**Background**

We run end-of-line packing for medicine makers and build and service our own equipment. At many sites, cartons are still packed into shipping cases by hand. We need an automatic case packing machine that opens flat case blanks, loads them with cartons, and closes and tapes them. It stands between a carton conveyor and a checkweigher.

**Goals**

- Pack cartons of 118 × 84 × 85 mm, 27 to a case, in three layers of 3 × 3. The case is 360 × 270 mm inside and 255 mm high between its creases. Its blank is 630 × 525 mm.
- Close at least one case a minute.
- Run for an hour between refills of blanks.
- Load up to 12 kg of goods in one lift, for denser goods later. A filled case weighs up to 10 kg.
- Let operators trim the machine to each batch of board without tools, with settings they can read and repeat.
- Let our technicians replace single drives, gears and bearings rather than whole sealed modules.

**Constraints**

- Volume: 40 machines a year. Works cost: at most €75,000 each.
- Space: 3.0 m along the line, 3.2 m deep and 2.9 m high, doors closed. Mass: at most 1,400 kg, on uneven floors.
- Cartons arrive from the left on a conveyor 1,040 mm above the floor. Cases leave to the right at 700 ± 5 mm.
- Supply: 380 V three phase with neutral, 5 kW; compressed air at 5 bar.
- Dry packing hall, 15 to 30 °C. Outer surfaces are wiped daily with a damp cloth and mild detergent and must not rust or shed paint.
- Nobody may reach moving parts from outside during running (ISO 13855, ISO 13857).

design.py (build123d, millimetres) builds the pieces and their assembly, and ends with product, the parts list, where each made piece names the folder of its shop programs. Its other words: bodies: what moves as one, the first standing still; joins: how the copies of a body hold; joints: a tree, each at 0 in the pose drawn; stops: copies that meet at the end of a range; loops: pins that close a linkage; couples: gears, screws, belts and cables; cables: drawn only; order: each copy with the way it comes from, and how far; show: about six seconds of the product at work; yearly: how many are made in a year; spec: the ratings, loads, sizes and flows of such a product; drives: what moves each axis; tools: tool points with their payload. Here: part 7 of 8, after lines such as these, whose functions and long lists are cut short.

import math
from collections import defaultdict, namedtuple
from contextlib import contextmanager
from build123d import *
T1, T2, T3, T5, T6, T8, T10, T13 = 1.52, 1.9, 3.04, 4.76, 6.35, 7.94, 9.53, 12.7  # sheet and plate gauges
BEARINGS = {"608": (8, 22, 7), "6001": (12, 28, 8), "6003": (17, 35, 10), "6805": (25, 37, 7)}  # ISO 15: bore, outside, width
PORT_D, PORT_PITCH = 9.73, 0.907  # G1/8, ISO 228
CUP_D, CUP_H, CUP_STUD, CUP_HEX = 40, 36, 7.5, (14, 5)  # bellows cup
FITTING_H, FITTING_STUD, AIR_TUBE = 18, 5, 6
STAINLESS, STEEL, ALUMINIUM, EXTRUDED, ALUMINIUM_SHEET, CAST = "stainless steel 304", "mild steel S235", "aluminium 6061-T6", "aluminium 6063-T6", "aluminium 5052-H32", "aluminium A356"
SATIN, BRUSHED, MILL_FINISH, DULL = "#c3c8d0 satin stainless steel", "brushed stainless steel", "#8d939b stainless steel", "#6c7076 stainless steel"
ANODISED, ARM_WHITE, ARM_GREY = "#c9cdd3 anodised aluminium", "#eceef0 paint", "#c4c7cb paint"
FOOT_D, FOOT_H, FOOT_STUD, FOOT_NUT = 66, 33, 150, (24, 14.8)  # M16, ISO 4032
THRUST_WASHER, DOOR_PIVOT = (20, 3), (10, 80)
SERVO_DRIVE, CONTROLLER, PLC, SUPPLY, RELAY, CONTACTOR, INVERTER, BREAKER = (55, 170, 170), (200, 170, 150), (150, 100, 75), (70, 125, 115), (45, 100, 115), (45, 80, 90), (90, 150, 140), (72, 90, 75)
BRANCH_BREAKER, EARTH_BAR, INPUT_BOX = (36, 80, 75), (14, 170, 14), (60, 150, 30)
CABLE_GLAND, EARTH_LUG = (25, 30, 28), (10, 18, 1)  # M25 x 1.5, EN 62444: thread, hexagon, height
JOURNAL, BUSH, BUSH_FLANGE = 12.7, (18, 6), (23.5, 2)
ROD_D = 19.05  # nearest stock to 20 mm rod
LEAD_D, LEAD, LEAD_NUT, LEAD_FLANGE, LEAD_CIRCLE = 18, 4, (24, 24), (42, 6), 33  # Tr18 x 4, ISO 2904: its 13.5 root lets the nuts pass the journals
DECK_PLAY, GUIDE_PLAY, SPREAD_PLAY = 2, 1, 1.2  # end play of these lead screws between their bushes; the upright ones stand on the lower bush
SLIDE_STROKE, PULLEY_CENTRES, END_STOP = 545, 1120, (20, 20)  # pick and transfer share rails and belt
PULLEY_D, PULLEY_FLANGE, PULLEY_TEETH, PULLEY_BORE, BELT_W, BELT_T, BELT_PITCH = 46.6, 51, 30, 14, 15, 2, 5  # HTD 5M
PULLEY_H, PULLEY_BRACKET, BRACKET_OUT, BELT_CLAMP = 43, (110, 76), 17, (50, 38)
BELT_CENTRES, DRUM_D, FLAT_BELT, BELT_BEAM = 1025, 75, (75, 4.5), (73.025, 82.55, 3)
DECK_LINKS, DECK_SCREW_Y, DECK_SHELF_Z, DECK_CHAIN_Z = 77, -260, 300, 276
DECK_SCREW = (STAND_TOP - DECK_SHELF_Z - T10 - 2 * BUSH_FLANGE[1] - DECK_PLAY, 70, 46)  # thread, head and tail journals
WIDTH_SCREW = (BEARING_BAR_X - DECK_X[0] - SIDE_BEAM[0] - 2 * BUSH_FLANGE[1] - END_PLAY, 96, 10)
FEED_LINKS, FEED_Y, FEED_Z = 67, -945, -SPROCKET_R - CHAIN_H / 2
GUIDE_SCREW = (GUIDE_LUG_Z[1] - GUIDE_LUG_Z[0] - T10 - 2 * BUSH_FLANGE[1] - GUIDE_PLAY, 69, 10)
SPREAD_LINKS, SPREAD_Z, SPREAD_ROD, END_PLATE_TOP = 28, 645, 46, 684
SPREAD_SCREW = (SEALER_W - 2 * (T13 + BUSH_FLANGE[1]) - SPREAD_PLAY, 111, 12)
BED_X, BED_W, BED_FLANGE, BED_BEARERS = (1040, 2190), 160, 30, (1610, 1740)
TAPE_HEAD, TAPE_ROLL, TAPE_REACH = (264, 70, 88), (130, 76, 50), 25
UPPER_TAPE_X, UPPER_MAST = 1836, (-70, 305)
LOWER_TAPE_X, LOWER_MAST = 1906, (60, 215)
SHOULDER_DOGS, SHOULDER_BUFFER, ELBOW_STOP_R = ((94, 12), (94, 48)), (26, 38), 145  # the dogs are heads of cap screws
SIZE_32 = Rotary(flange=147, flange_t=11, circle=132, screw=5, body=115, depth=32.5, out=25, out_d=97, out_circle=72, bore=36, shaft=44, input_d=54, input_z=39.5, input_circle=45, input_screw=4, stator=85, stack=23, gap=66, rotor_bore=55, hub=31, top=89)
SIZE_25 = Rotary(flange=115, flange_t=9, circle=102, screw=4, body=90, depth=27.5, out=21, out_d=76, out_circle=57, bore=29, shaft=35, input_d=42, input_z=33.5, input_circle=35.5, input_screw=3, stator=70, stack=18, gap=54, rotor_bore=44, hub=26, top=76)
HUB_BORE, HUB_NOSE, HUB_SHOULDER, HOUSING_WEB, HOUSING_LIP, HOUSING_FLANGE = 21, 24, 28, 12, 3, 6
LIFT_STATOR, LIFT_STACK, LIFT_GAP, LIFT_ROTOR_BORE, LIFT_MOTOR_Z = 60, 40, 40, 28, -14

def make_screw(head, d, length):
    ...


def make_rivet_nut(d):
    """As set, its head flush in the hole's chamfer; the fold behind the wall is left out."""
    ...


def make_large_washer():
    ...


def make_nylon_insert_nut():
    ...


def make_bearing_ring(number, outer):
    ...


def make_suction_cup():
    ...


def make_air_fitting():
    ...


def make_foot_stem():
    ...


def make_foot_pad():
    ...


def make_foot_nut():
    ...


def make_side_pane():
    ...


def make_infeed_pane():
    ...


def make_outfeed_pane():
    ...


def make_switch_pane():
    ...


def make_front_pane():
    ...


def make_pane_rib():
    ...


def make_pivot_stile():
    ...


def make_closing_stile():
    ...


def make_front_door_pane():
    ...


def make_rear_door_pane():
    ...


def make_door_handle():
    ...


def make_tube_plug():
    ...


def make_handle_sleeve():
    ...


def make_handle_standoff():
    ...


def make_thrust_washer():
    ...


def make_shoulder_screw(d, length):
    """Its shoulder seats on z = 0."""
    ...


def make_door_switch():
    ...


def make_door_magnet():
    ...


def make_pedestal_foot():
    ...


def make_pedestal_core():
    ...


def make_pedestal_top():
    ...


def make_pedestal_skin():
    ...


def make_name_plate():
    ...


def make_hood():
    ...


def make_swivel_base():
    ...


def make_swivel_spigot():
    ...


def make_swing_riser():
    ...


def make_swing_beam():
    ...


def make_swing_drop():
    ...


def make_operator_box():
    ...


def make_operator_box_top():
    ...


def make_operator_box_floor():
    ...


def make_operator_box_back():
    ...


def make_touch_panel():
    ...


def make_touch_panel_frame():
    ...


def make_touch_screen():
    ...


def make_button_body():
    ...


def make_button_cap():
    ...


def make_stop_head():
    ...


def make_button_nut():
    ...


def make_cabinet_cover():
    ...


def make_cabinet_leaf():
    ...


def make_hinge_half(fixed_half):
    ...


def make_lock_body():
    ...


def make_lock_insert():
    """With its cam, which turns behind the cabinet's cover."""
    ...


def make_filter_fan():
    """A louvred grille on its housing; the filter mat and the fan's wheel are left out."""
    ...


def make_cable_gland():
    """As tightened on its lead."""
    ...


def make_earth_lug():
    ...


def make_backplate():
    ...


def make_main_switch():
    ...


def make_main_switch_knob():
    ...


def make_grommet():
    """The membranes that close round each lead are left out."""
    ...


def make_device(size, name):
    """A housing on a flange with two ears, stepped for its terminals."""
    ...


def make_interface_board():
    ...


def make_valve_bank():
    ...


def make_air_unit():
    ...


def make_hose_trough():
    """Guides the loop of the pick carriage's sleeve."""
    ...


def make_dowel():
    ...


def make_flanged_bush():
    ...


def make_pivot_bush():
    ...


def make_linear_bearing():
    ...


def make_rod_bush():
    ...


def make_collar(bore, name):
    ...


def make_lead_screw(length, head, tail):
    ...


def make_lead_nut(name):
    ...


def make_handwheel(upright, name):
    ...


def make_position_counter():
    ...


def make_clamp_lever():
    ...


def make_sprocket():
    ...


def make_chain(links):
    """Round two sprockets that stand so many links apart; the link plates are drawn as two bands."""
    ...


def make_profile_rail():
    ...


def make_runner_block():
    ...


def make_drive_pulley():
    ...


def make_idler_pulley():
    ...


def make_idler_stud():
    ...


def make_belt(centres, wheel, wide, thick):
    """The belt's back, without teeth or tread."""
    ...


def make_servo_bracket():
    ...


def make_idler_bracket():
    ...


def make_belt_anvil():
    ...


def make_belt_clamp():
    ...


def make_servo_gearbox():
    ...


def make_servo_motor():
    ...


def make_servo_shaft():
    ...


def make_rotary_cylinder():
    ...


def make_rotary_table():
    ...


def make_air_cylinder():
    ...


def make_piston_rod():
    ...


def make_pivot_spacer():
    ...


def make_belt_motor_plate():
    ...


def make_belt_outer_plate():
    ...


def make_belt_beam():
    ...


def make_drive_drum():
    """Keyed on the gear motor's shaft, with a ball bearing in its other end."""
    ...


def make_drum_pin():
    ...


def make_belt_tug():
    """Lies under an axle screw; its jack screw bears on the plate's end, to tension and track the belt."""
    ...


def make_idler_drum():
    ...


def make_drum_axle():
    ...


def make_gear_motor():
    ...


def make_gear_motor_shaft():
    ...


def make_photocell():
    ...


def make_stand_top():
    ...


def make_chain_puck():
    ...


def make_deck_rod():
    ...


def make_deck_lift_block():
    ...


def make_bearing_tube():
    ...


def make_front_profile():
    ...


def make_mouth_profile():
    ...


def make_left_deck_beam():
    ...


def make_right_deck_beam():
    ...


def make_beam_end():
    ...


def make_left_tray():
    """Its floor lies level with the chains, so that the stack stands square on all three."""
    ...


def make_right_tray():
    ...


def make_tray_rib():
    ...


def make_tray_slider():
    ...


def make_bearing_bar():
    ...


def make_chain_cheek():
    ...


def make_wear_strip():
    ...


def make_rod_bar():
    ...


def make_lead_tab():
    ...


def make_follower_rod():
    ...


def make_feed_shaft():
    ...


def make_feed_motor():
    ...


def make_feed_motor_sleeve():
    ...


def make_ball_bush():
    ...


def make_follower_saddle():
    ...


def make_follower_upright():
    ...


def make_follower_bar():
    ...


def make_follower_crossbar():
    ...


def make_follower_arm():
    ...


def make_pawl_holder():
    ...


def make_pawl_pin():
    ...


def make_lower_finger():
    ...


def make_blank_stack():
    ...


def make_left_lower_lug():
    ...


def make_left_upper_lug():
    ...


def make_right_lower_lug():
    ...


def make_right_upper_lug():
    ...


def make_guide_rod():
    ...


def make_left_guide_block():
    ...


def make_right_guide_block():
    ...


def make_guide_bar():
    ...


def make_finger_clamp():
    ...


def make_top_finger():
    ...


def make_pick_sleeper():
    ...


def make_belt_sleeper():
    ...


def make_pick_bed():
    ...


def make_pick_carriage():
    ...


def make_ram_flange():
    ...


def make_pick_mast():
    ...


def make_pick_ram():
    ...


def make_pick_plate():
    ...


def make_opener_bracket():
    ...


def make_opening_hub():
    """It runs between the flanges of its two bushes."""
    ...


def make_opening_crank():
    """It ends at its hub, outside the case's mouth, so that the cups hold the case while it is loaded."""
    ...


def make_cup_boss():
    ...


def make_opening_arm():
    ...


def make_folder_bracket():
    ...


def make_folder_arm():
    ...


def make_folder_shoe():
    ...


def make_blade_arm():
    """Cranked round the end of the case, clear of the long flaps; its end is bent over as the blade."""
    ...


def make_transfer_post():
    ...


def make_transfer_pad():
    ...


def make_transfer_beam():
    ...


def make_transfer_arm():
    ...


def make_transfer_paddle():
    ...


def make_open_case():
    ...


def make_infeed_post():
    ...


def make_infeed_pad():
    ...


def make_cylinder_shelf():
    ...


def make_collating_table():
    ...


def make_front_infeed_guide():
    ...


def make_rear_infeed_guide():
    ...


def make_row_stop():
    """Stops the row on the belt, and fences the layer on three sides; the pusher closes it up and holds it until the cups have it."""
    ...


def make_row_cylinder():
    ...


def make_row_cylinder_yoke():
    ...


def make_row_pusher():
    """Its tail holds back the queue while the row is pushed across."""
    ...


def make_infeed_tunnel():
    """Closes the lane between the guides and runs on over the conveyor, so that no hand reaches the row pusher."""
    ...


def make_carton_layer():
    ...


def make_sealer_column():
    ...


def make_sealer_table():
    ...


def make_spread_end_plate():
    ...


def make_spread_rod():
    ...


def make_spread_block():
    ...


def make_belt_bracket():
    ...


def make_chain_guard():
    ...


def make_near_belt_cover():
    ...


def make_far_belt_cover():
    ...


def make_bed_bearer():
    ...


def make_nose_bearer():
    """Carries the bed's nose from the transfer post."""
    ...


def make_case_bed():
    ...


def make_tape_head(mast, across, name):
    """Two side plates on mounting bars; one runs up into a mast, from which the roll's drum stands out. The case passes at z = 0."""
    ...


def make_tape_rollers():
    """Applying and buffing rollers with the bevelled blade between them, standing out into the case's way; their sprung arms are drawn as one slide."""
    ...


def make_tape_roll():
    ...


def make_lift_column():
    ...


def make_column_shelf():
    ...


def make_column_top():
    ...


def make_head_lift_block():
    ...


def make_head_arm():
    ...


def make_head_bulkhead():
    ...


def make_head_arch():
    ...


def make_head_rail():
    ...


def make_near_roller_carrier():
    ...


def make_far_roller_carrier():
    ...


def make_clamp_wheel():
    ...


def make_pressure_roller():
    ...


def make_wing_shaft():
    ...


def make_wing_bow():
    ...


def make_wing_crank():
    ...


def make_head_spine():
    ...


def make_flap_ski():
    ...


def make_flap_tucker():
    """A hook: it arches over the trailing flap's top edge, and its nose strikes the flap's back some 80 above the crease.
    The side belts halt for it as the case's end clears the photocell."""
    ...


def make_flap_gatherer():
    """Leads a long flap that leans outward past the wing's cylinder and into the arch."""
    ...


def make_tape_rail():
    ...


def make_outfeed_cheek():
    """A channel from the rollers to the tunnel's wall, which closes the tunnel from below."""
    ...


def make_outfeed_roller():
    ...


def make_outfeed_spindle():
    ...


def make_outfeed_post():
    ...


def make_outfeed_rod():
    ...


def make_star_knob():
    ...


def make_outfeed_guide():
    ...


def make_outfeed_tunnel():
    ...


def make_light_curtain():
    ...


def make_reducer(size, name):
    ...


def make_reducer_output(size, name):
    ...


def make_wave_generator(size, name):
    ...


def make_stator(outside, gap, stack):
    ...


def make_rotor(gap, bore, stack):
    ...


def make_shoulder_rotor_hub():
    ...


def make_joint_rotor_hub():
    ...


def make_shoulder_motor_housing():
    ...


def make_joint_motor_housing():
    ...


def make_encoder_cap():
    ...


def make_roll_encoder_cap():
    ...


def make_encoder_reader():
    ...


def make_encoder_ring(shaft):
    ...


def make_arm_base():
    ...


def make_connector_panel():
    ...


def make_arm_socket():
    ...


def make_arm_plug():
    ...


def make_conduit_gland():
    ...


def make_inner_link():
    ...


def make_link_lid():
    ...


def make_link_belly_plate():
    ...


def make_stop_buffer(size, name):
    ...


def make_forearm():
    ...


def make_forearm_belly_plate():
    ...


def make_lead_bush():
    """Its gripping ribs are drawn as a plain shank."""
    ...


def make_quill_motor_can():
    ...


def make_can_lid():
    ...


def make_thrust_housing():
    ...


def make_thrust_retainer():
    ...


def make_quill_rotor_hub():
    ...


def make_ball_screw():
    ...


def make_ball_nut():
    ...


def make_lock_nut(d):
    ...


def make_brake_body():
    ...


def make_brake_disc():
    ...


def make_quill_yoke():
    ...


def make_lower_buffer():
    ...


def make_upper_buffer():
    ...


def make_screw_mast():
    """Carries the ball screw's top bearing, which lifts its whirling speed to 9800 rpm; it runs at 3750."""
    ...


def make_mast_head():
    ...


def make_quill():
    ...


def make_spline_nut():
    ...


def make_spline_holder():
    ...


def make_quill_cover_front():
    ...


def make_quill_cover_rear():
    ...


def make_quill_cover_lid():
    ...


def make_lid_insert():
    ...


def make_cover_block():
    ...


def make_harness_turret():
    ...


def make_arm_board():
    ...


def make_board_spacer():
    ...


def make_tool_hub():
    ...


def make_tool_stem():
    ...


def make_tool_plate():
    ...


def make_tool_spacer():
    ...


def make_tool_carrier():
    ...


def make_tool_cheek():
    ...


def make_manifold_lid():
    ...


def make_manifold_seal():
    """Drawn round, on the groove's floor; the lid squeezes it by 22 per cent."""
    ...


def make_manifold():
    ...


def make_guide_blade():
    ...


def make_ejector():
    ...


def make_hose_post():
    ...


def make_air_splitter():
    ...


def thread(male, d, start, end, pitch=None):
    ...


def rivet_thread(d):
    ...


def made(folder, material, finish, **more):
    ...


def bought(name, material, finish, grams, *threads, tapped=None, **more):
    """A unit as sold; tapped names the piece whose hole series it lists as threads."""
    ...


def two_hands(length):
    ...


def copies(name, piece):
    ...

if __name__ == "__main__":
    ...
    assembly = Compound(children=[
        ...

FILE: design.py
        *copies("Left lower lug", make_left_lower_lug()),  # Left lower lug
        *copies("Right lower lug", make_right_lower_lug()),  # Right lower lug
        *copies("Pick sleeper", make_pick_sleeper()),  # Pick sleeper
        *copies("Belt sleeper", make_belt_sleeper()),  # Belt sleeper
        *copies("Transfer post", make_transfer_post()),  # Transfer post
        *copies("Transfer pad", make_transfer_pad()),  # Transfer pad
        *copies("Infeed post", make_infeed_post()),  # Infeed post
        *copies("Infeed pad", make_infeed_pad()),  # Infeed pad
        *copies("Cylinder shelf", make_cylinder_shelf()),  # Cylinder shelf
        *copies("Sealer column", make_sealer_column()),  # Sealer column
        *copies("Sealer table", make_sealer_table()),  # Sealer table
        *copies("Bed bearer", make_bed_bearer()),  # Bed bearer
        *copies("Nose bearer", make_nose_bearer()),  # Nose bearer
        *copies("Lift column", make_lift_column()),  # Lift column
        *copies("Column shelf", make_column_shelf()),  # Column shelf
        *copies("Foot stem", make_foot_stem()),  # Foot stem
        *copies("Foot pad", make_foot_pad()),  # Foot pad
        *copies("Foot nut", make_foot_nut()),  # Foot nut
        *copies("Backplate", make_backplate()),  # Backplate
        *copies("Rivet nut M6", make_rivet_nut(6)),  # Rivet nut M6
        *copies("Robot controller", make_device(CONTROLLER, "Robot controller")),  # Robot controller
        *copies("PLC", make_device(PLC, "PLC")),  # PLC
        *copies("Safety relay", make_device(RELAY, "Safety relay")),  # Safety relay
        *copies("Servo drive", make_device(SERVO_DRIVE, "Servo drive")),  # Servo drive
        *copies("Power supply", make_device(SUPPLY, "Power supply")),  # Power supply
        *copies("Inverter", make_device(INVERTER, "Inverter")),  # Inverter
        *copies("Main breaker", make_device(BREAKER, "Main breaker")),  # Main breaker
        *copies("Branch breaker", make_device(BRANCH_BREAKER, "Branch breaker")),  # Branch breaker
        *copies("Input box", make_device(INPUT_BOX, "Input box")),  # Input box
        *copies("Hose trough", make_hose_trough()),  # Hose trough
        *copies("Contactor", make_device(CONTACTOR, "Contactor")),  # Contactor
        *copies("Board spacer", make_board_spacer()),  # Board spacer
        *copies("Interface board", make_interface_board()),  # Interface board
        *copies("Valve bank", make_valve_bank()),  # Valve bank
        *copies("Rivet nut M4", make_rivet_nut(4)),  # Rivet nut M4
        *copies("Air unit", make_air_unit()),  # Air unit

        *copies("Main switch", make_main_switch()),  # Main switch
        *copies("Main switch knob", make_main_switch_knob()),  # Main switch knob
        *copies("Grommet", make_grommet()),  # Grommet
        *copies("Conduit gland", make_conduit_gland()),  # Conduit gland
        *copies("Cabinet cover", make_cabinet_cover()),  # Cabinet cover
        *copies("Cabinet leaf", make_cabinet_leaf()),  # Cabinet leaf
        *copies("Hinge pin half", make_hinge_half(True)),  # Hinge pin half
        *copies("Hinge socket half", make_hinge_half(False)),  # Hinge socket half
        *copies("Lock body", make_lock_body()),  # Lock body
        *copies("Lock insert", make_lock_insert()),  # Lock insert
        *copies("Filter fan", make_filter_fan()),  # Filter fan
        *copies("Cable gland", make_cable_gland()),  # Cable gland
        *copies("Earth lug", make_earth_lug()),  # Earth lug
        *copies("Earth bar", make_device(EARTH_BAR, "Earth bar")),  # Earth bar
        *copies("Pick bed", make_pick_bed()),  # Pick bed
        *copies("Profile rail", make_profile_rail()),  # Profile rail
        *copies("Runner block", make_runner_block()),  # Runner block
        *copies("End stop", make_stop_buffer(END_STOP, "End stop")),  # End stop
        *copies("Pick carriage", make_pick_carriage()),  # Pick carriage
        *copies("Belt anvil", make_belt_anvil()),  # Belt anvil
        *copies("Servo bracket", make_servo_bracket()),  # Servo bracket
        *copies("Idler bracket", make_idler_bracket()),  # Idler bracket
        *copies("Servo gearbox", make_servo_gearbox()),  # Servo gearbox
        *copies("Servo motor", make_servo_motor()),  # Servo motor
        *copies("Servo shaft", make_servo_shaft()),  # Servo shaft
        *copies("Drive pulley", make_drive_pulley()),  # Drive pulley
        *copies("Idler stud", make_idler_stud()),  # Idler stud
        *copies("Idler pulley", make_idler_pulley()),  # Idler pulley
        *copies("Timing belt", make_belt(PULLEY_CENTRES, PULLEY_D, BELT_W, BELT_T)),  # Timing belt
        *copies("Belt clamp", make_belt_clamp()),  # Belt clamp
        *copies("Folder bracket", make_folder_bracket()),  # Folder bracket
        *copies("Rotary cylinder", make_rotary_cylinder()),  # Rotary cylinder
        *copies("Rotary table", make_rotary_table()),  # Rotary table
        *copies("Folder arm", make_folder_arm()),  # Folder arm
        *copies("Folder shoe", make_folder_shoe()),  # Folder shoe
        *copies("Blade arm", make_blade_arm()),  # Blade arm
        *copies("Transfer beam", make_transfer_beam()),  # Transfer beam
        *copies("Transfer arm", make_transfer_arm()),  # Transfer arm
        *copies("Transfer paddle", make_transfer_paddle()),  # Transfer paddle
        *copies("Hood", make_hood()),  # Hood
        *copies("Ram flange", make_ram_flange()),  # Ram flange
        *copies("Pick mast", make_pick_mast()),  # Pick mast
        *copies("Pick ram", make_pick_ram()),  # Pick ram
        *copies("Pick plate", make_pick_plate()),  # Pick plate
        *copies("Suction cup", make_suction_cup()),  # Suction cup
        *copies("Air fitting", make_air_fitting()),  # Air fitting
        *copies("Ejector", make_ejector()),  # Ejector
        *copies("Air splitter", make_air_splitter()),  # Air splitter
        *copies("Opener bracket", make_opener_bracket()),  # Opener bracket
        *copies("Opening hub", make_opening_hub()),  # Opening hub
        *copies("Opening crank", make_opening_crank()),  # Opening crank
        *copies("Cup boss", make_cup_boss()),  # Cup boss
        *copies("Opening arm", make_opening_arm()),  # Opening arm
        *copies("Pivot screw 8x25", make_shoulder_screw(8, 25)),  # Pivot screw 8x25
        *copies("Pivot spacer", make_pivot_spacer()),  # Pivot spacer
        *copies("Air cylinder", make_air_cylinder()),  # Air cylinder
        *copies("Piston rod", make_piston_rod()),  # Piston rod
        *copies("Pivot screw 8x12", make_shoulder_screw(8, 12)),  # Pivot screw 8x12
        *copies("Belt motor plate", make_belt_motor_plate()),  # Belt motor plate
        *copies("Gear motor", make_gear_motor()),  # Gear motor
        *copies("Gear motor shaft", make_gear_motor_shaft()),  # Gear motor shaft
        *copies("Drive drum", make_drive_drum()),  # Drive drum
        *copies("Drum pin", make_drum_pin()),  # Drum pin
        *copies("Drum axle", make_drum_axle()),  # Drum axle
        *copies("Belt tug", make_belt_tug()),  # Belt tug
        *copies("Bearing 6001 inner", make_bearing_ring("6001", outer=False)),  # Bearing 6001 inner
        *copies("Bearing 6001 outer", make_bearing_ring("6001", outer=True)),  # Bearing 6001 outer
        *copies("Idler drum", make_idler_drum()),  # Idler drum
        *copies("Belt beam", make_belt_beam()),  # Belt beam
        *copies("Flat belt", make_belt(BELT_CENTRES, DRUM_D, *FLAT_BELT)),  # Flat belt
        *copies("Belt outer plate", make_belt_outer_plate()),  # Belt outer plate
        *copies("Front infeed guide", make_front_infeed_guide()),  # Front infeed guide
        *copies("Rear infeed guide", make_rear_infeed_guide()),  # Rear infeed guide
        *copies("Infeed tunnel", make_infeed_tunnel()),  # Infeed tunnel
        *copies("Collating table", make_collating_table()),  # Collating table
        *copies("Row stop", make_row_stop()),  # Row stop
        *copies("Photocell", make_photocell()),  # Photocell
        *copies("Row cylinder", make_row_cylinder()),  # Row cylinder
        *copies("Row cylinder yoke", make_row_cylinder_yoke()),  # Row cylinder yoke
        *copies("Row pusher", make_row_pusher()),  # Row pusher
        *copies("Dowel", make_dowel()),  # Dowel
        *copies("Pedestal foot", make_pedestal_foot()),  # Pedestal foot
        *copies("Pedestal core", make_pedestal_core()),  # Pedestal core
        *copies("Pedestal top", make_pedestal_top()),  # Pedestal top
        *copies("Pedestal skin", make_pedestal_skin()),  # Pedestal skin
        *copies("Name plate", make_name_plate()),  # Name plate
        *copies("Spread end plate", make_spread_end_plate()),  # Spread end plate
        *copies("Flanged bush", make_flanged_bush()),  # Flanged bush
        *copies("Spread twin screw", make_lead_screw(SPREAD_SCREW[0], 49, SPREAD_SCREW[2])),  # Spread twin screw
        *copies("Spread block", make_spread_block()),  # Spread block
        *copies("Lead nut", make_lead_nut("Lead nut")),  # Lead nut
        *copies("Linear bearing", make_linear_bearing()),  # Linear bearing
        *copies("Left lead nut", make_lead_nut("Left lead nut")),  # Left lead nut
        *copies("Spread rod", make_spread_rod()),  # Spread rod
        *copies("Spread screw", make_lead_screw(*SPREAD_SCREW)),  # Spread screw
        *copies("Sprocket", make_sprocket()),  # Sprocket
        *copies("Spread chain", make_chain(SPREAD_LINKS)),  # Spread chain
        *copies("Chain guard", make_chain_guard()),  # Chain guard
        *copies("Position counter", make_position_counter()),  # Position counter
        *copies("Handwheel", make_handwheel(False, "Handwheel")),  # Handwheel
        *copies("Case bed", make_case_bed()),  # Case bed
        *copies("Lower tape head", make_tape_head(LOWER_MAST, BED_W - 2 * T3, "Lower tape head")),  # Lower tape head
        *copies("Tape rollers", make_tape_rollers()),  # Tape rollers
        *copies("Tape roll", make_tape_roll()),  # Tape roll
        *copies("Belt bracket", make_belt_bracket()),  # Belt bracket
        *copies("Near belt cover", make_near_belt_cover()),  # Near belt cover
        *copies("Lock nut M6", make_nylon_insert_nut()),  # Lock nut M6
        *copies("Far belt cover", make_far_belt_cover()),  # Far belt cover
        *copies("Head arch", make_head_arch()),  # Head arch
        *copies("Flap gatherer", make_flap_gatherer()),  # Flap gatherer
        *copies("Wing shaft", make_wing_shaft()),  # Wing shaft
        *copies("Wing bow", make_wing_bow()),  # Wing bow
        *copies("Shaft collar", make_collar(JOURNAL, "Shaft collar")),  # Shaft collar
        *copies("Wing crank", make_wing_crank()),  # Wing crank
        *copies("Head bulkhead", make_head_bulkhead()),  # Head bulkhead
        *copies("Tape rail", make_tape_rail()),  # Tape rail
        *copies("Near roller carrier", make_near_roller_carrier()),  # Near roller carrier
        *copies("Clamp wheel", make_clamp_wheel()),  # Clamp wheel
        *copies("Pressure roller", make_pressure_roller()),  # Pressure roller
        *copies("Pivot screw 8x16", make_shoulder_screw(8, 16)),  # Pivot screw 8x16
        *copies("Head rail", make_head_rail()),  # Head rail
        *copies("Far roller carrier", make_far_roller_carrier()),  # Far roller carrier
        *copies("Head spine", make_head_spine()),  # Head spine
        *copies("Flap ski", make_flap_ski()),  # Flap ski
        *copies("Flap tucker", make_flap_tucker()),  # Flap tucker
        *copies("Pivot bush", make_pivot_bush()),  # Pivot bush
        *copies("Upper tape head", make_tape_head(UPPER_MAST, TAPE_HEAD[1], "Upper tape head")),  # Upper tape head
        *copies("Head lift block", make_head_lift_block()),  # Head lift block
        *copies("Rod bush", make_rod_bush()),  # Rod bush
        *copies("Head arm", make_head_arm()),  # Head arm
        *copies("Rod collar", make_collar(ROD_D, "Rod collar")),  # Rod collar
        *copies("Column top", make_column_top()),  # Column top
        *copies("Crank wheel", make_handwheel(True, "Crank wheel")),  # Crank wheel
        *copies("Outfeed cheek", make_outfeed_cheek()),  # Outfeed cheek
        *copies("Outfeed spindle", make_outfeed_spindle()),  # Outfeed spindle
        *copies("Outfeed roller", make_outfeed_roller()),  # Outfeed roller
        *copies("Outfeed post", make_outfeed_post()),  # Outfeed post
        *copies("Outfeed rod", make_outfeed_rod()),  # Outfeed rod
        *copies("Star knob", make_star_knob()),  # Star knob
        *copies("Outfeed guide", make_outfeed_guide()),  # Outfeed guide
        *copies("Outfeed tunnel", make_outfeed_tunnel()),  # Outfeed tunnel
        *copies("Light curtain", make_light_curtain()),  # Light curtain
        *copies("Chain puck", make_chain_puck()),  # Chain puck
        *copies("Large washer", make_large_washer()),  # Large washer
        *copies("Mouth profile", make_mouth_profile()),  # Mouth profile
        *copies("Rod bar", make_rod_bar()),  # Rod bar
        *copies("Lead tab", make_lead_tab()),  # Lead tab
        *copies("Follower rod", make_follower_rod()),  # Follower rod
        *copies("Ball bush", make_ball_bush()),  # Ball bush
        *copies("Chain cheek", make_chain_cheek()),  # Chain cheek
        *copies("Wear strip", make_wear_strip()),  # Wear strip
        *copies("Feed shaft", make_feed_shaft()),  # Feed shaft
        *copies("Feed motor", make_feed_motor()),  # Feed motor
        *copies("Feed motor sleeve", make_feed_motor_sleeve()),  # Feed motor sleeve
        *copies("Feed chain", make_chain(FEED_LINKS)),  # Feed chain
        *copies("Bearing bar", make_bearing_bar()),  # Bearing bar
        *copies("Tray rib", make_tray_rib()),  # Tray rib
        *copies("Tray slider", make_tray_slider()),  # Tray slider
        *copies("Width screw", make_lead_screw(*WIDTH_SCREW)),  # Width screw
        *copies("Left deck beam", make_left_deck_beam()),  # Left deck beam
        *copies("Beam end", make_beam_end()),  # Beam end
        *copies("Right deck beam", make_right_deck_beam()),  # Right deck beam
        *copies("Front profile", make_front_profile()),  # Front profile
        *copies("Left tray", make_left_tray()),  # Left tray
        *copies("Right tray", make_right_tray()),  # Right tray
        *copies("Lower finger", make_lower_finger()),  # Lower finger
        *copies("Follower saddle", make_follower_saddle()),  # Follower saddle
        *copies("Follower upright", make_follower_upright()),  # Follower upright
        *copies("Follower bar", make_follower_bar()),  # Follower bar
        *copies("Follower crossbar", make_follower_crossbar()),  # Follower crossbar
        *copies("Follower arm", make_follower_arm()),  # Follower arm
        *copies("Pawl holder", make_pawl_holder()),  # Pawl holder
        *copies("Pawl pin", make_pawl_pin()),  # Pawl pin
        *copies("Deck lift block", make_deck_lift_block()),  # Deck lift block
        *copies("Bearing tube", make_bearing_tube()),  # Bearing tube
        *copies("Deck screw", make_lead_screw(*DECK_SCREW)),  # Deck screw
        *copies("Deck rod", make_deck_rod()),  # Deck rod
        *copies("Deck twin screw", make_lead_screw(DECK_SCREW[0], T10 + DECK_PLAY, DECK_SCREW[2])),  # Deck twin screw
        *copies("Stand top", make_stand_top()),  # Stand top
        *copies("Deck chain", make_chain(DECK_LINKS)),  # Deck chain
        *copies("Blank stack", make_blank_stack()),  # Blank stack
        *copies("Open case", make_open_case()),  # Open case
        *copies("Guide bar", make_guide_bar()),  # Guide bar
        *copies("Left guide block", make_left_guide_block()),  # Left guide block
        *copies("Right guide block", make_right_guide_block()),  # Right guide block
        *copies("Guide screw", make_lead_screw(*GUIDE_SCREW)),  # Guide screw
        *copies("Finger clamp", make_finger_clamp()),  # Finger clamp
        *copies("Top finger", make_top_finger()),  # Top finger
        *copies("Clamp lever", make_clamp_lever()),  # Clamp lever
        *copies("Guide rod", make_guide_rod()),  # Guide rod
        *copies("Left upper lug", make_left_upper_lug()),  # Left upper lug
        *copies("Right upper lug", make_right_upper_lug()),  # Right upper lug
        *copies("Arm base", make_arm_base()),  # Arm base
        *copies("Shoulder motor housing", make_shoulder_motor_housing()),  # Shoulder motor housing
        *copies("Bearing 6805 inner", make_bearing_ring("6805", outer=False)),  # Bearing 6805 inner
        *copies("Bearing 6805 outer", make_bearing_ring("6805", outer=True)),  # Bearing 6805 outer
        *copies("Shoulder stator", make_stator(SIZE_32.stator, SIZE_32.gap, SIZE_32.stack)),  # Shoulder stator
        *copies("Shoulder reducer", make_reducer(SIZE_32, "Shoulder reducer")),  # Shoulder reducer
        *copies("Shoulder output", make_reducer_output(SIZE_32, "Shoulder output")),  # Shoulder output
        *copies("Shoulder wave generator", make_wave_generator(SIZE_32, "Shoulder wave generator")),  # Shoulder wave generator
        *copies("Shoulder rotor hub", make_shoulder_rotor_hub()),  # Shoulder rotor hub
        *copies("Shoulder rotor", make_rotor(SIZE_32.gap, SIZE_32.rotor_bore, SIZE_32.stack)),  # Shoulder rotor
        *copies("Encoder ring", make_encoder_ring(HUB_NOSE)),  # Encoder ring
        *copies("Encoder reader", make_encoder_reader()),  # Encoder reader
        *copies("Encoder cap", make_encoder_cap()),  # Encoder cap
        *copies("Lead bush", make_lead_bush()),  # Lead bush
        *copies("Connector panel", make_connector_panel()),  # Connector panel
        *copies("Arm socket", make_arm_socket()),  # Arm socket
        *copies("Arm plug", make_arm_plug()),  # Arm plug
        *copies("Forearm", make_forearm()),  # Forearm
        *copies("Elbow reducer", make_reducer(SIZE_25, "Elbow reducer")),  # Elbow reducer
        *copies("Elbow output", make_reducer_output(SIZE_25, "Elbow output")),  # Elbow output
        *copies("Elbow wave generator", make_wave_generator(SIZE_25, "Elbow wave generator")),  # Elbow wave generator
        *copies("Joint rotor hub", make_joint_rotor_hub()),  # Joint rotor hub
        *copies("Joint rotor", make_rotor(SIZE_25.gap, SIZE_25.rotor_bore, SIZE_25.stack)),  # Joint rotor
        *copies("Joint motor housing", make_joint_motor_housing()),  # Joint motor housing
        *copies("Joint stator", make_stator(SIZE_25.stator, SIZE_25.gap, SIZE_25.stack)),  # Joint stator
        *copies("Roll reducer", make_reducer(SIZE_25, "Roll reducer")),  # Roll reducer
        *copies("Roll output", make_reducer_output(SIZE_25, "Roll output")),  # Roll output
        *copies("Roll wave generator", make_wave_generator(SIZE_25, "Roll wave generator")),  # Roll wave generator
        *copies("Roll encoder cap", make_roll_encoder_cap()),  # Roll encoder cap
        *copies("Thrust housing", make_thrust_housing()),  # Thrust housing
        *copies("Thrust retainer", make_thrust_retainer()),  # Thrust retainer
        *copies("Screw mast", make_screw_mast()),  # Screw mast
        *copies("Mast head", make_mast_head()),  # Mast head
        *copies("Lower buffer", make_lower_buffer()),  # Lower buffer
        *copies("Ball screw", make_ball_screw()),  # Ball screw
        *copies("Ball nut", make_ball_nut()),  # Ball nut
        *copies("Lock nut M12", make_lock_nut(12)),  # Lock nut M12
        *copies("Quill rotor hub", make_quill_rotor_hub()),  # Quill rotor hub
        *copies("Quill rotor", make_rotor(LIFT_GAP, LIFT_ROTOR_BORE, LIFT_STACK)),  # Quill rotor
        *copies("Quill motor can", make_quill_motor_can()),  # Quill motor can
        *copies("Bearing 608 inner", make_bearing_ring("608", outer=False)),  # Bearing 608 inner
        *copies("Bearing 608 outer", make_bearing_ring("608", outer=True)),  # Bearing 608 outer
        *copies("Quill stator", make_stator(LIFT_STATOR, LIFT_GAP, LIFT_STACK)),  # Quill stator
        *copies("Brake body", make_brake_body()),  # Brake body
        *copies("Brake disc", make_brake_disc()),  # Brake disc
        *copies("Can lid", make_can_lid()),  # Can lid
        *copies("Quill encoder ring", make_encoder_ring(BEARINGS["608"][0])),  # Quill encoder ring
        *copies("Spline holder", make_spline_holder()),  # Spline holder
        *copies("Quill yoke", make_quill_yoke()),  # Quill yoke
        *copies("Bearing 6003 inner", make_bearing_ring("6003", outer=False)),  # Bearing 6003 inner
        *copies("Bearing 6003 outer", make_bearing_ring("6003", outer=True)),  # Bearing 6003 outer
        *copies("Upper buffer", make_upper_buffer()),  # Upper buffer
        *copies("Quill", make_quill()),  # Quill
        *copies("Spline nut", make_spline_nut()),  # Spline nut
        *copies("Lock nut M17", make_lock_nut(17)),  # Lock nut M17
        *copies("Forearm belly plate", make_forearm_belly_plate()),  # Forearm belly plate
        *copies("Arm board", make_arm_board()),  # Arm board
        *copies("Harness turret", make_harness_turret()),  # Harness turret
        *copies("Cover block", make_cover_block()),  # Cover block
        *copies("Quill cover lid", make_quill_cover_lid()),  # Quill cover lid
        *copies("Lid insert", make_lid_insert()),  # Lid insert
        *copies("Quill cover front", make_quill_cover_front()),  # Quill cover front
        *copies("Quill cover rear", make_quill_cover_rear()),  # Quill cover rear
        *copies("Inner link", make_inner_link()),  # Inner link
        *copies("Link belly plate", make_link_belly_plate()),  # Link belly plate
        *copies("Link lid", make_link_lid()),  # Link lid
        *copies("Shoulder buffer", make_stop_buffer(SHOULDER_BUFFER, "Shoulder buffer")),  # Shoulder buffer
        *copies("Manifold", make_manifold()),  # Manifold
        *copies("Manifold seal", make_manifold_seal()),  # Manifold seal
        *copies("Manifold lid", make_manifold_lid()),  # Manifold lid
        *copies("Tool cheek", make_tool_cheek()),  # Tool cheek
        *copies("Tool carrier", make_tool_carrier()),  # Tool carrier
        *copies("Tool spacer", make_tool_spacer()),  # Tool spacer
        *copies("Tool plate", make_tool_plate()),  # Tool plate
        *copies("Tool stem", make_tool_stem()),  # Tool stem
        *copies("Tool hub", make_tool_hub()),  # Tool hub
        *copies("Hose post", make_hose_post()),  # Hose post
        *copies("Guide blade", make_guide_blade()),  # Guide blade
        *copies("Carton layer", make_carton_layer()),  # Carton layer
        *copies("Front pane", make_front_pane()),  # Front pane
        *copies("Infeed pane", make_infeed_pane()),  # Infeed pane
        *copies("Side pane", make_side_pane()),  # Side pane
        *copies("Pane rib", make_pane_rib()),  # Pane rib
        *copies("Outfeed pane", make_outfeed_pane()),  # Outfeed pane
        *copies("Switch pane", make_switch_pane()),  # Switch pane
        *copies("Door switch", make_door_switch()),  # Door switch
        *copies("Thrust washer", make_thrust_washer()),  # Thrust washer
        *copies("Front door pane", make_front_door_pane()),  # Front door pane
        *copies("Pivot stile", make_pivot_stile()),  # Pivot stile
        *copies("Closing stile", make_closing_stile()),  # Closing stile
        *copies("Door magnet", make_door_magnet()),  # Door magnet
        *copies("Door handle", make_door_handle()),  # Door handle
        *copies("Handle sleeve", make_handle_sleeve()),  # Handle sleeve
        *copies("Handle standoff", make_handle_standoff()),  # Handle standoff
        *copies("Tube plug", make_tube_plug()),  # Tube plug
        *copies("Door pivot", make_shoulder_screw(*DOOR_PIVOT)),  # Door pivot
        *copies("Rear door pane", make_rear_door_pane()),  # Rear door pane
        *copies("Swivel base", make_swivel_base()),  # Swivel base
        *copies("Swing drop", make_swing_drop()),  # Swing drop
        *copies("Swing beam", make_swing_beam()),  # Swing beam
        *copies("Swing riser", make_swing_riser()),  # Swing riser
        *copies("Swivel spigot", make_swivel_spigot()),  # Swivel spigot
        *copies("Operator box", make_operator_box()),  # Operator box
        *copies("Operator box floor", make_operator_box_floor()),  # Operator box floor
        *copies("Operator box top", make_operator_box_top()),  # Operator box top
        *copies("Touch panel", make_touch_panel()),  # Touch panel
        *copies("Touch panel frame", make_touch_panel_frame()),  # Touch panel frame
        *copies("Touch screen", make_touch_screen()),  # Touch screen
        *copies("Button body", make_button_body()),  # Button body
        *copies("Start cap", make_button_cap()),  # Start cap
        *copies("Button nut", make_button_nut()),  # Button nut
        *copies("Halt cap", make_button_cap()),  # Halt cap
        *copies("Reset cap", make_button_cap()),  # Reset cap
        *copies("Stop body", make_button_body()),  # Stop body
        *copies("Stop head", make_stop_head()),  # Stop head
        *copies("Operator box back", make_operator_box_back()),  # Operator box back
        *copies("Button screw M3x8", make_screw("Button", 3, 8)),  # Button screw M3x8
        *copies("Button screw M4x10", make_screw("Button", 4, 10)),  # Button screw M4x10
        *copies("Button screw M5x12", make_screw("Button", 5, 12)),  # Button screw M5x12
        *copies("Button screw M6x16", make_screw("Button", 6, 16)),  # Button screw M6x16
        *copies("Button screw M6x20", make_screw("Button", 6, 20)),  # Button screw M6x20
        *copies("Cap screw M3x16", make_screw("Cap", 3, 16)),  # Cap screw M3x16
        *copies("Cap screw M3x30", make_screw("Cap", 3, 30)),  # Cap screw M3x30
        *copies("Cap screw M3x40", make_screw("Cap", 3, 40)),  # Cap screw M3x40
        *copies("Cap screw M4x8", make_screw("Cap", 4, 8)),  # Cap screw M4x8
        *copies("Cap screw M4x16", make_screw("Cap", 4, 16)),  # Cap screw M4x16
        *copies("Cap screw M4x20", make_screw("Cap", 4, 20)),  # Cap screw M4x20
        *copies("Cap screw M4x35", make_screw("Cap", 4, 35)),  # Cap screw M4x35
        *copies("Cap screw M5x12", make_screw("Cap", 5, 12)),  # Cap screw M5x12
        *copies("Cap screw M5x20", make_screw("Cap", 5, 20)),  # Cap screw M5x20
        *copies("Cap screw M5x30", make_screw("Cap", 5, 30)),  # Cap screw M5x30
        *copies("Cap screw M5x40", make_screw("Cap", 5, 40)),  # Cap screw M5x40
        *copies("Cap screw M5x65", make_screw("Cap", 5, 65)),  # Cap screw M5x65
        *copies("Cap screw M6x16", make_screw("Cap", 6, 16)),  # Cap screw M6x16
        *copies("Cap screw M6x25", make_screw("Cap", 6, 25)),  # Cap screw M6x25
        *copies("Cap screw M6x65", make_screw("Cap", 6, 65)),  # Cap screw M6x65
        *copies("Cap screw M6x100", make_screw("Cap", 6, 100)),  # Cap screw M6x100
        *copies("Cap screw M6x110", make_screw("Cap", 6, 110)),  # Cap screw M6x110
        *copies("Cap screw M8x20", make_screw("Cap", 8, 20)),  # Cap screw M8x20
        *copies("Cap screw M12x25", make_screw("Cap", 12, 25)),  # Cap screw M12x25
        *copies("Cap screw M12x40", make_screw("Cap", 12, 40)),  # Cap screw M12x40
        *copies("Set screw M5x8", make_screw("Set", 5, 8)),  # Set screw M5x8
        *copies("Set screw M6x8", make_screw("Set", 6, 8)),  # Set screw M6x8
        *copies("Set screw M8x12", make_screw("Set", 8, 12)),  # Set screw M8x12
        *copies("Sunk screw M4x16", make_screw("Sunk", 4, 16)),  # Sunk screw M4x16
        *copies("Sunk screw M6x20", make_screw("Sunk", 6, 20)),  # Sunk screw M6x20
    ])

product = {
    "name": "Robot case packer",
    "yearly": 40,
    "pieces": {
        "Post": made("post", STAINLESS, SATIN),
        "Side sill": made("side_sill", STAINLESS, SATIN),
        "Side roof rail": made("side_roof_rail", STAINLESS, SATIN),
        "Post cap": made("post_cap", STAINLESS, SATIN),
        "Post foot": made("post_foot", STAINLESS, SATIN, threads=[thread(False, 16, -T13, 0)]),
        "Left sill": made("left_sill", STAINLESS, SATIN),
        "Left roof rail": made("left_roof_rail", STAINLESS, SATIN),
        "Middle roof rail": made("middle_roof_rail", STAINLESS, SATIN),
        "Right sill": made("right_sill", STAINLESS, SATIN),
        "Right roof rail": made("right_roof_rail", STAINLESS, SATIN),
        "Outfeed rail": made("outfeed_rail", STAINLESS, SATIN),
        "Left deck": made("left_deck", STAINLESS, DULL),
        "Right deck": made("right_deck", STAINLESS, DULL),
        "Pedestal pad": made("pedestal_pad", STAINLESS, DULL),
        "Swing pad": made("swing_pad", STAINLESS, SATIN),
        "Pane clip": made("pane_clip", STAINLESS, BRUSHED),
        "Cabinet": made("cabinet", STAINLESS, BRUSHED),
        "Cabinet rail": made("cabinet_rail", STAINLESS, BRUSHED),
        "Cabinet roof": made("cabinet_roof", STAINLESS, BRUSHED),
        "Stand post": made("stand_post", STAINLESS, MILL_FINISH),
        "Stand side tube": made("stand_side_tube", STAINLESS, MILL_FINISH),
        "Lift shelf": made("lift_shelf", STAINLESS, MILL_FINISH),
        "Stand cap": made("stand_cap", STAINLESS, MILL_FINISH),
        "Stand front tube": made("stand_front_tube", STAINLESS, MILL_FINISH),
        "Stand floor": made("stand_floor", STAINLESS, DULL),
        "Stand cover": made("stand_cover", STAINLESS, MILL_FINISH),
        "Left lower lug": made("left_lower_lug", STAINLESS, BRUSHED),
        "Right lower lug": made("right_lower_lug", STAINLESS, BRUSHED),
        "Pick sleeper": made("pick_sleeper", STAINLESS, DULL),
        "Belt sleeper": made("belt_sleeper", STAINLESS, DULL),
        "Transfer post": made("transfer_post", STAINLESS, DULL),
        "Transfer pad": made("transfer_pad", STAINLESS, DULL),
        "Infeed post": made("infeed_post", STAINLESS, BRUSHED),
        "Infeed pad": made("infeed_pad", STAINLESS, BRUSHED),
        "Cylinder shelf": made("cylinder_shelf", STAINLESS, BRUSHED),
        "Sealer column": made("sealer_column", STAINLESS, BRUSHED),
        "Sealer table": made("sealer_table", STAINLESS, DULL),
        "Bed bearer": made("bed_bearer", STAINLESS, DULL),
        "Nose bearer": made("nose_bearer", STAINLESS, MILL_FINISH),
        "Lift column": made("lift_column", STAINLESS, BRUSHED),
        "Column shelf": made("column_shelf", STAINLESS, BRUSHED),
        "Foot stem": bought("machine foot M16 x 150, swivel base 66, 900 kg", "stainless steel", "stainless steel", 300, thread(True, 16, FOOT_H, FOOT_H + FOOT_STUD)),
        "Foot pad": bought("machine foot M16 x 150, swivel base 66, 900 kg", "PA6-GF30", "black plastic", 60),
        "Foot nut": {"bought": "ISO4032 M16"},
        "Backplate": made("backplate", ALUMINIUM, "aluminium"),
        "Rivet nut M6": bought("blind rivet nut M6, reduced head, sheet 0.5-3, stainless", "stainless steel", "stainless steel", 3.4, rivet_thread(6)),
        "Robot controller": bought("four-axis robot motion controller, 24 V 30 W, with 5 V supply and backup cell for an absolute encoder", "steel", "#d8dade paint", 2600),
        "PLC": bought("PLC, 24 V, 24 inputs, 24 transistor outputs 0.5 A", "ABS", "#4a5560 plastic", 600),
        "Safety relay": bought("two-channel safety relay 24 V, manual reset, five safety contacts 3 A", "ABS", "#e8c418 plastic", 300),
        "Servo drive": bought("servo drive 220 V single phase, 1 kW, 7 A, 21 A peak, safe torque off", "ABS", "#30343a plastic", 1400),
        "Power supply": bought("panel power supply 230 V to 24 V 10 A, fused", "aluminium", "aluminium", 1000),
        "Inverter": bought("frequency inverter 220 V single phase, 0.4 kW, with motor overload protection", "ABS", "#30343a plastic", 1200),
        "Main breaker": bought("circuit breaker, 4 poles 20 A, with type B residual current trip", "PA6", "#e2e2de plastic", 450),
        "Branch breaker": bought("circuit breaker, 1 pole and neutral, 10 A", "PA6", "#e2e2de plastic", 220),
        "Input box": bought("fieldbus input box 24 V, 16 inputs on eight M12 sockets, IP67", "PBT", "#30343a plastic", 260),
        "Hose trough": made("hose_trough", STAINLESS, BRUSHED),
        "Contactor": bought("contactor 4 poles 25 A, coil 24 V", "PA6", "#e2e2de plastic", 400),
        "Board spacer": bought("nylon spacer sleeve 3.2 x 6 x 8", "PA6", "white plastic", 0.2),
        "Interface board": made("interface_board", "FR4", "green"),
        "Valve bank": bought("valve terminal, twelve 5/2 solenoid valves with adjustable exhaust throttles, 24 V 1 W each", "aluminium", "#3c4046 paint", 2100),
        "Rivet nut M4": bought("blind rivet nut M4, reduced head, sheet 0.5-3, stainless", "stainless steel", "stainless steel", 1.1, rivet_thread(4)),
        "Air unit": bought("filter regulator with gauge and 24 V dump valve, G3/8, 10 bar", "aluminium", "#55595f paint", 1100),
        "Main switch": bought("panel main switch 32 A, 3 poles, with padlock knob on a plate 64 square", "PA6", "black plastic", 170, tapped="Main switch"),
        "Main switch knob": bought("panel main switch 32 A, 3 poles, with padlock knob on a plate 64 square", "ABS", "#a82a36 plastic", 36),
        "Grommet": bought("membrane cable grommet, seven sealed ways to 14, for a 56 hole in 2 mm sheet", "rubber EPDM", "black rubber", 14),
        "Conduit gland": bought("flanged swivel gland for 30 mm conduit", "PA6", "black plastic", 45),
        "Cabinet cover": made("cabinet_cover", STAINLESS, BRUSHED),

        "Cabinet leaf": made("cabinet_leaf", STAINLESS, BRUSHED),
        "Hinge pin half": bought("stainless weld-on hinge 12 x 80 with 90 degree stop", "stainless steel", "stainless steel", 55),
        "Hinge socket half": bought("stainless weld-on hinge 12 x 80 with 90 degree stop", "stainless steel", "stainless steel", 55),
        "Lock body": bought("quarter-turn cabinet lock with detent, 7 mm square key", "zinc", "chrome", 30, thread(True, 22, 0, 10, 1.5)),
        "Lock insert": bought("quarter-turn cabinet lock with detent, 7 mm square key", "zinc", "chrome", 25),
        "Filter fan": bought("filter fan 24 V 12 W, 120 m3/h, IP54", "ABS", "#d5d9d6 plastic", 600),
        "Cable gland": bought("cable gland M25 x 1.5 with strain relief, clamps 13 to 18", "brass", "nickel", 60, thread(True, CABLE_GLAND[0], 0, -14, 1.5)),
        "Earth lug": bought("toothed earth ring terminal M5, tinned, 4 mm2", "copper", "tin", 2),
        "Earth bar": bought("earth terminal bar, 14 ways of 10 mm2, nickel plated", "brass", "nickel", 240),
        "Pick bed": made("pick_bed", ALUMINIUM, ANODISED),
        "Profile rail": bought("profile rail guide 20, rail cut to length, 17.8 kN", "bearing steel", "bright steel", 1520),
        "Runner block": bought("profile rail guide 20, rail cut to length, 17.8 kN", "bearing steel", "grey steel", 300, tapped="Runner block"),
        "End stop": bought("urethane buffer 20 x 20 on a steel sleeve, for M6", "polyurethane", "#c9a23c plastic", 14),
        "Pick carriage": made("pick_carriage", ALUMINIUM, ANODISED),
        "Belt anvil": made("belt_anvil", ALUMINIUM, ANODISED),
        "Servo bracket": made("servo_bracket", STAINLESS, BRUSHED),
        "Idler bracket": made("idler_bracket", STAINLESS, BRUSHED),
        "Servo gearbox": bought("servo gear motor 200 V 400 W with encoder, planetary 10 to 1, 12 N m", "aluminium", "aluminium", 900, tapped="Servo gearbox"),
        "Servo motor": bought("servo gear motor 200 V 400 W with encoder, planetary 10 to 1, 12 N m", "aluminium", "#14181f paint", 1400),
        "Servo shaft": bought("servo gear motor 200 V 400 W with encoder, planetary 10 to 1, 12 N m", "steel", "bright steel", 75),
        "Drive pulley": bought("flanged pulley HTD 5M, 30 teeth, 15 mm belt, bore 14 with keyway and set screws", "aluminium", "aluminium", 95, tapped="Drive pulley"),
        "Idler stud": bought("ball-bearing idler pulley HTD 5M, 30 teeth, on a stud M8", "steel", "zinc steel", 45, thread(True, 8, BRACKET_OUT, BRACKET_OUT + 7)),
        "Idler pulley": bought("ball-bearing idler pulley HTD 5M, 30 teeth, on a stud M8", "aluminium", "aluminium", 90),
        "Timing belt": bought("endless timing belt HTD 5M, 15 wide, 2390 long", "rubber", "black rubber", 140),
        "Belt clamp": made("belt_clamp", STAINLESS, BRUSHED),
        "Folder bracket": made("folder_bracket", STAINLESS, BRUSHED),
        "Rotary cylinder": bought("rack and pinion rotary air cylinder, angle adjustable to 90 degrees, 10 N m at 5 bar, cushioned, with two reed switches", "aluminium", "aluminium", 2300, tapped="Rotary cylinder"),
        "Rotary table": bought("rack and pinion rotary air cylinder, angle adjustable to 90 degrees, 10 N m at 5 bar, cushioned, with two reed switches", "steel", "bright steel", 380, tapped="Rotary table"),
        "Folder arm": made("folder_arm", STAINLESS, "polished stainless steel"),
        "Folder shoe": made("folder_shoe", STAINLESS, "polished stainless steel"),
        "Blade arm": made("blade_arm", STAINLESS, "polished stainless steel"),
        "Transfer beam": made("transfer_beam", STAINLESS, BRUSHED),
        "Transfer arm": made("transfer_arm", ALUMINIUM, ANODISED),
        "Transfer paddle": made("transfer_paddle", ALUMINIUM, ANODISED),
        "Hood": made("hood", STAINLESS, MILL_FINISH),
        "Ram flange": made("ram_flange", STAINLESS, BRUSHED),
        "Pick mast": made("pick_mast", STAINLESS, BRUSHED),
        "Pick ram": made("pick_ram", STAINLESS, BRUSHED),
        "Pick plate": made("pick_plate", ALUMINIUM, ANODISED),
        "Suction cup": bought("carton suction cup 40 x 36 with bellows of 15 stroke, silicone, G1/8 stud, 42 N", "silicone", "#3c4650 rubber", 19, thread(True, PORT_D, 0, CUP_STUD, PORT_PITCH)),
        "Air fitting": bought("push-in fitting G1/8 for 6 mm tube", "brass", "nickel", 9, thread(True, PORT_D, 0, -FITTING_STUD, PORT_PITCH)),
        "Ejector": bought("vacuum ejector with silencer, release pulse and 24 V vacuum switch, 60 L/min", "aluminium", "#d8352a paint", 140),
        "Air splitter": bought("push-in air distributor, one 12 mm inlet with a reducer to 6, eight 6 mm outlets with blanking plugs", "PBT", "#8c9096 plastic", 35),
        "Opener bracket": made("opener_bracket", STAINLESS, BRUSHED),
        "Opening hub": made("opening_hub", STAINLESS, BRUSHED),
        "Opening crank": made("opening_crank", STAINLESS, BRUSHED),
        "Cup boss": made("cup_boss", STAINLESS, BRUSHED),
        "Opening arm": made("opening_arm", ALUMINIUM, ANODISED),
        "Pivot screw 8x25": bought("stainless shoulder screw 8 x 25, M6", "stainless steel", "stainless steel", 17, thread(True, 6, 0, -9)),
        "Pivot spacer": made("pivot_spacer", "acetal (POM)", "white plastic"),
        "Air cylinder": bought("pivot-mounted air cylinder 20 x 50 with rod eye and two reed switches, 157 N at 5 bar", "stainless steel", "polished stainless steel", 170),
        "Piston rod": bought("pivot-mounted air cylinder 20 x 50 with rod eye and two reed switches, 157 N at 5 bar", "stainless steel", "chrome", 70),
        "Pivot screw 8x12": bought("stainless shoulder screw 8 x 12, M6", "stainless steel", "stainless steel", 12, thread(True, 6, 0, -9)),
        "Belt motor plate": made("belt_motor_plate", ALUMINIUM, ANODISED),
        "Gear motor": bought("three-phase gear motor 220/380 V 200 W, planetary 15 to 1, 15 N m", "aluminium", "#1c1f26 paint", 4600, tapped="Gear motor"),
        "Gear motor shaft": bought("three-phase gear motor 220/380 V 200 W, planetary 15 to 1, 15 N m", "steel", "bright steel", 66),
        "Drive drum": made("drive_drum", ALUMINIUM, ANODISED),
        "Drum pin": made("drum_pin", STAINLESS, BRUSHED),
        "Drum axle": made("drum_axle", STAINLESS, BRUSHED),
        "Belt tug": made("belt_tug", ALUMINIUM, ANODISED),
        "Bearing 6001 inner": {"bought": "BEARING 6001"},
        "Bearing 6001 outer": {"bought": "BEARING 6001"},
        "Idler drum": made("idler_drum", ALUMINIUM, ANODISED),
        "Belt beam": made("belt_beam", EXTRUDED, ANODISED),
        "Flat belt": bought("endless rough-top conveyor belt 75 x 2280", "rubber", "#1f3a30 rubber", 750),
        "Belt outer plate": made("belt_outer_plate", ALUMINIUM, ANODISED),
        "Front infeed guide": made("front_infeed_guide", ALUMINIUM, ANODISED),
        "Rear infeed guide": made("rear_infeed_guide", ALUMINIUM, ANODISED),
        "Infeed tunnel": made("infeed_tunnel", ALUMINIUM_SHEET, ANODISED),
        "Collating table": made("collating_table", ALUMINIUM_SHEET, "#62656a hard anodised aluminium"),
        "Row stop": made("row_stop", ALUMINIUM_SHEET, "#62656a hard anodised aluminium"),
        "Photocell": bought("photoelectric sensor with background suppression 24 V, PNP, 5 mm spot, range set from 0 to 1000 mm", "PBT", "#8a8d90 plastic", 40),
        "Row cylinder": bought("guided air cylinder 25 x 110, 245 N at 5 bar, cushioned, with reed switches", "aluminium", "aluminium", 1300),
        "Row cylinder yoke": bought("guided air cylinder 25 x 110, 245 N at 5 bar, cushioned, with reed switches", "steel", "chrome", 600, tapped="Row cylinder yoke"),
        "Row pusher": made("row_pusher", ALUMINIUM_SHEET, ANODISED),
        "Dowel": {"bought": "ISO2338 10x24"},
        "Pedestal foot": made("pedestal_foot", STEEL, "grey paint"),
        "Pedestal core": made("pedestal_core", STEEL, "grey paint"),
        "Pedestal top": made("pedestal_top", STAINLESS, SATIN),
        "Pedestal skin": made("pedestal_skin", STAINLESS, BRUSHED),
        "Name plate": made("name_plate", STAINLESS, SATIN),
        "Spread end plate": made("spread_end_plate", ALUMINIUM, ANODISED),
        "Flanged bush": bought("flanged sintered bush 1/2 inch x 18 x 8", "sintered bronze", "bronze", 10),
        "Spread twin screw": bought("lead screw Tr18 x 4, right and left hand, with sprocket end", "steel C45", "blackened steel", 840, *two_hands(SPREAD_SCREW[0])),
        "Spread block": made("spread_block", ALUMINIUM, ANODISED),
        "Lead nut": bought("flanged bronze nut Tr18 x 4", "bronze", "bronze", 105, thread(False, LEAD_D, -LEAD_NUT[1], LEAD_FLANGE[1], LEAD)),
        "Linear bearing": bought("linear ball bearing LMB12UU, 3/4 x 1 1/4 x 1 5/8 inch, 860 N", "bearing steel", "bright steel", 98),
        "Left lead nut": bought("flanged bronze nut Tr18 x 4, left hand", "bronze", "bronze", 105, thread(False, LEAD_D, -LEAD_NUT[1], LEAD_FLANGE[1], LEAD)),
        "Spread rod": made("spread_rod", "hardened shaft steel", "bright steel"),
        "Spread screw": bought("lead screw Tr18 x 4, right and left hand, with wheel end", "steel C45", "blackened steel", 910, *two_hands(SPREAD_SCREW[0])),
        "Sprocket": bought("sprocket 08B-1, 14 teeth, with link shoulders, bore 1/2 inch", "steel C45", "zinc steel", 290, tapped="Sprocket"),
        "Spread chain": bought("endless roller chain 08B-1, 70 links, stainless", "stainless steel", "grey steel", 610),
        "Chain guard": made("chain_guard", STAINLESS, SATIN),
        "Position counter": bought("mechanical position counter, 4 mm a turn, hollow shaft 1/2 inch", "PA6", "#f04a1e plastic", 50),
        "Handwheel": bought("disc handwheel 88, bore 1/2 inch, fold-away grip", "bakelite", "black plastic", 150, tapped="Handwheel"),
        "Case bed": made("case_bed", STAINLESS, "polished stainless steel"),
        "Lower tape head": bought("case taping head for 50 mm tape, sprung rollers and guarded blade", "steel", "#2a1a24 paint", 3200, tapped="Lower tape head"),
        "Tape rollers": bought("case taping head for 50 mm tape, sprung rollers and guarded blade", "steel and polyurethane", "black plastic", 600),
        "Tape roll": bought("roll of packing tape 50 wide on a 76 core", "PP", "#8a6a48 plastic", 390),
        "Belt bracket": made("belt_bracket", STAINLESS, SATIN),
        "Near belt cover": made("near_belt_cover", STAINLESS, BRUSHED),
        "Lock nut M6": {"bought": "ISO7040 M6"},
        "Far belt cover": made("far_belt_cover", STAINLESS, BRUSHED),
        "Head arch": made("head_arch", ALUMINIUM, ANODISED),
        "Flap gatherer": made("flap_gatherer", STAINLESS, "polished stainless steel"),
        "Wing shaft": made("wing_shaft", STAINLESS, BRUSHED),
        "Wing bow": made("wing_bow", STAINLESS, "polished stainless steel"),
        "Shaft collar": bought("shaft collar 1/2 inch", "stainless steel", "stainless steel", 55, tapped="Shaft collar"),
        "Wing crank": made("wing_crank", STAINLESS, BRUSHED),
        "Head bulkhead": made("head_bulkhead", ALUMINIUM, ANODISED),
        "Tape rail": made("tape_rail", ALUMINIUM, ANODISED),
        "Near roller carrier": made("near_roller_carrier", STAINLESS, SATIN),
        "Clamp wheel": bought("clamping handwheel 76 with stud M8 x 16", "bakelite", "black plastic", 110, thread(True, 8, 0, -16)),
        "Pressure roller": made("pressure_roller", "acetal (POM)", "#dedcb8 plastic"),
        "Pivot screw 8x16": bought("stainless shoulder screw 8 x 16, M6", "stainless steel", "stainless steel", 13, thread(True, 6, 0, -9)),
        "Head rail": made("head_rail", ALUMINIUM, ANODISED),
        "Far roller carrier": made("far_roller_carrier", STAINLESS, SATIN),
        "Head spine": made("head_spine", ALUMINIUM, "#9a9c9a anodised aluminium"),
        "Flap ski": made("flap_ski", STAINLESS, "polished stainless steel"),
        "Flap tucker": made("flap_tucker", ALUMINIUM, "#62656a hard anodised aluminium"),
        "Pivot bush": bought("flanged composite bush 8 x 10 x 9.5, flange 15", "mild steel strip with sintered bronze and PTFE lining", "tin-plated steel", 2.75),
        "Upper tape head": bought("case taping head for 50 mm tape, sprung rollers and guarded blade", "steel", "#7a1c26 paint", 3400, tapped="Upper tape head"),
        "Head lift block": made("head_lift_block", ALUMINIUM, ANODISED),
        "Rod bush": bought("sintered bush 3/4 inch x 25 x 25", "sintered bronze", "bronze", 35),
        "Head arm": made("head_arm", ALUMINIUM, ANODISED),
        "Rod collar": bought("shaft collar 3/4 inch", "stainless steel", "stainless steel", 75, tapped="Rod collar"),
        "Column top": made("column_top", STAINLESS, BRUSHED),
        "Crank wheel": bought("disc handwheel 88, bore 1/2 inch, upright grip", "bakelite", "black plastic", 160, tapped="Crank wheel"),
        "Outfeed cheek": made("outfeed_cheek", STAINLESS, BRUSHED),
        "Outfeed spindle": bought("gravity conveyor roller 38 x 240 on ball bearings, ends tapped M6", "stainless steel", "stainless steel", 200, tapped="Outfeed spindle"),
        "Outfeed roller": bought("gravity conveyor roller 38 x 240 on ball bearings, ends tapped M6", "stainless steel", "stainless steel", 300),
        "Outfeed post": made("outfeed_post", ALUMINIUM, "black anodised aluminium"),
        "Outfeed rod": made("outfeed_rod", STAINLESS, BRUSHED),
        "Star knob": bought("lobed knob 32 with stud M6 x 30", "PA6", "black plastic", 20, thread(True, 6, 0, 30)),
        "Outfeed guide": made("outfeed_guide", "acetal (POM)", "#2fb98a plastic"),
        "Outfeed tunnel": made("outfeed_tunnel", "acrylic", "clear"),
        "Light curtain": bought("safety light curtain bar, type 4, 14 mm beams, 300 high, 24 V, with timed exit muting", "aluminium", "#e2b71c paint", 190, tapped="Light curtain"),
        "Chain puck": made("chain_puck", "acetal (POM)", "black plastic"),
        "Large washer": bought("large washer 6.4 x 18 x 1.6, stainless", "stainless steel", "stainless steel", 2.8),
        "Mouth profile": made("mouth_profile", EXTRUDED, ANODISED),
        "Rod bar": made("rod_bar", ALUMINIUM, ANODISED),
        "Lead tab": made("lead_tab", STAINLESS, BRUSHED),
        "Follower rod": made("follower_rod", "hardened stainless steel", "polished stainless steel"),
        "Ball bush": bought("linear ball bush 3/4 inch in a pillow block 46 x 50, 880 N", "aluminium and bearing steel", "aluminium", 230, tapped="Ball bush"),
        "Chain cheek": made("chain_cheek", ALUMINIUM, ANODISED),
        "Wear strip": made("wear_strip", "acetal (POM)", "#cfccc0 plastic"),
        "Feed shaft": made("feed_shaft", STAINLESS, BRUSHED),
        "Feed motor": bought("hollow-shaft worm gear motor 24 V 25 W, 10 rpm, 6 N m", "aluminium", "#3c4046 paint", 900),
        "Feed motor sleeve": bought("hollow-shaft worm gear motor 24 V 25 W, 10 rpm, 6 N m", "steel", "bright steel", 100, tapped="Feed motor sleeve"),
        "Feed chain": bought("endless roller chain 08B-1, 148 links, stainless", "stainless steel", "stainless steel", 1300),
        "Bearing bar": made("bearing_bar", ALUMINIUM, ANODISED),
        "Tray rib": made("tray_rib", ALUMINIUM, ANODISED),
        "Tray slider": made("tray_slider", "acetal (POM)", "white plastic"),
        "Width screw": bought("stainless lead screw Tr18 x 4 for the tray, ends to drawing", "stainless steel", "stainless steel", 930, thread(True, LEAD_D, 0, -WIDTH_SCREW[0], LEAD)),
        "Left deck beam": made("left_deck_beam", STAINLESS, BRUSHED),
        "Beam end": made("beam_end", STAINLESS, BRUSHED),
        "Right deck beam": made("right_deck_beam", STAINLESS, BRUSHED),
        "Front profile": made("front_profile", EXTRUDED, ANODISED),
        "Left tray": made("left_tray", STAINLESS, "polished stainless steel"),
        "Right tray": made("right_tray", STAINLESS, "polished stainless steel"),
        "Lower finger": made("lower_finger", STAINLESS, BRUSHED),
        "Follower saddle": made("follower_saddle", STAINLESS, DULL),
        "Follower upright": made("follower_upright", STAINLESS, SATIN),
        "Follower bar": made("follower_bar", ALUMINIUM, ANODISED),
        "Follower crossbar": made("follower_crossbar", ALUMINIUM, ANODISED),
        "Follower arm": made("follower_arm", STAINLESS, BRUSHED),
        "Pawl holder": made("pawl_holder", ALUMINIUM, ANODISED),
        "Pawl pin": made("pawl_pin", "steel C45", "hard chrome"),
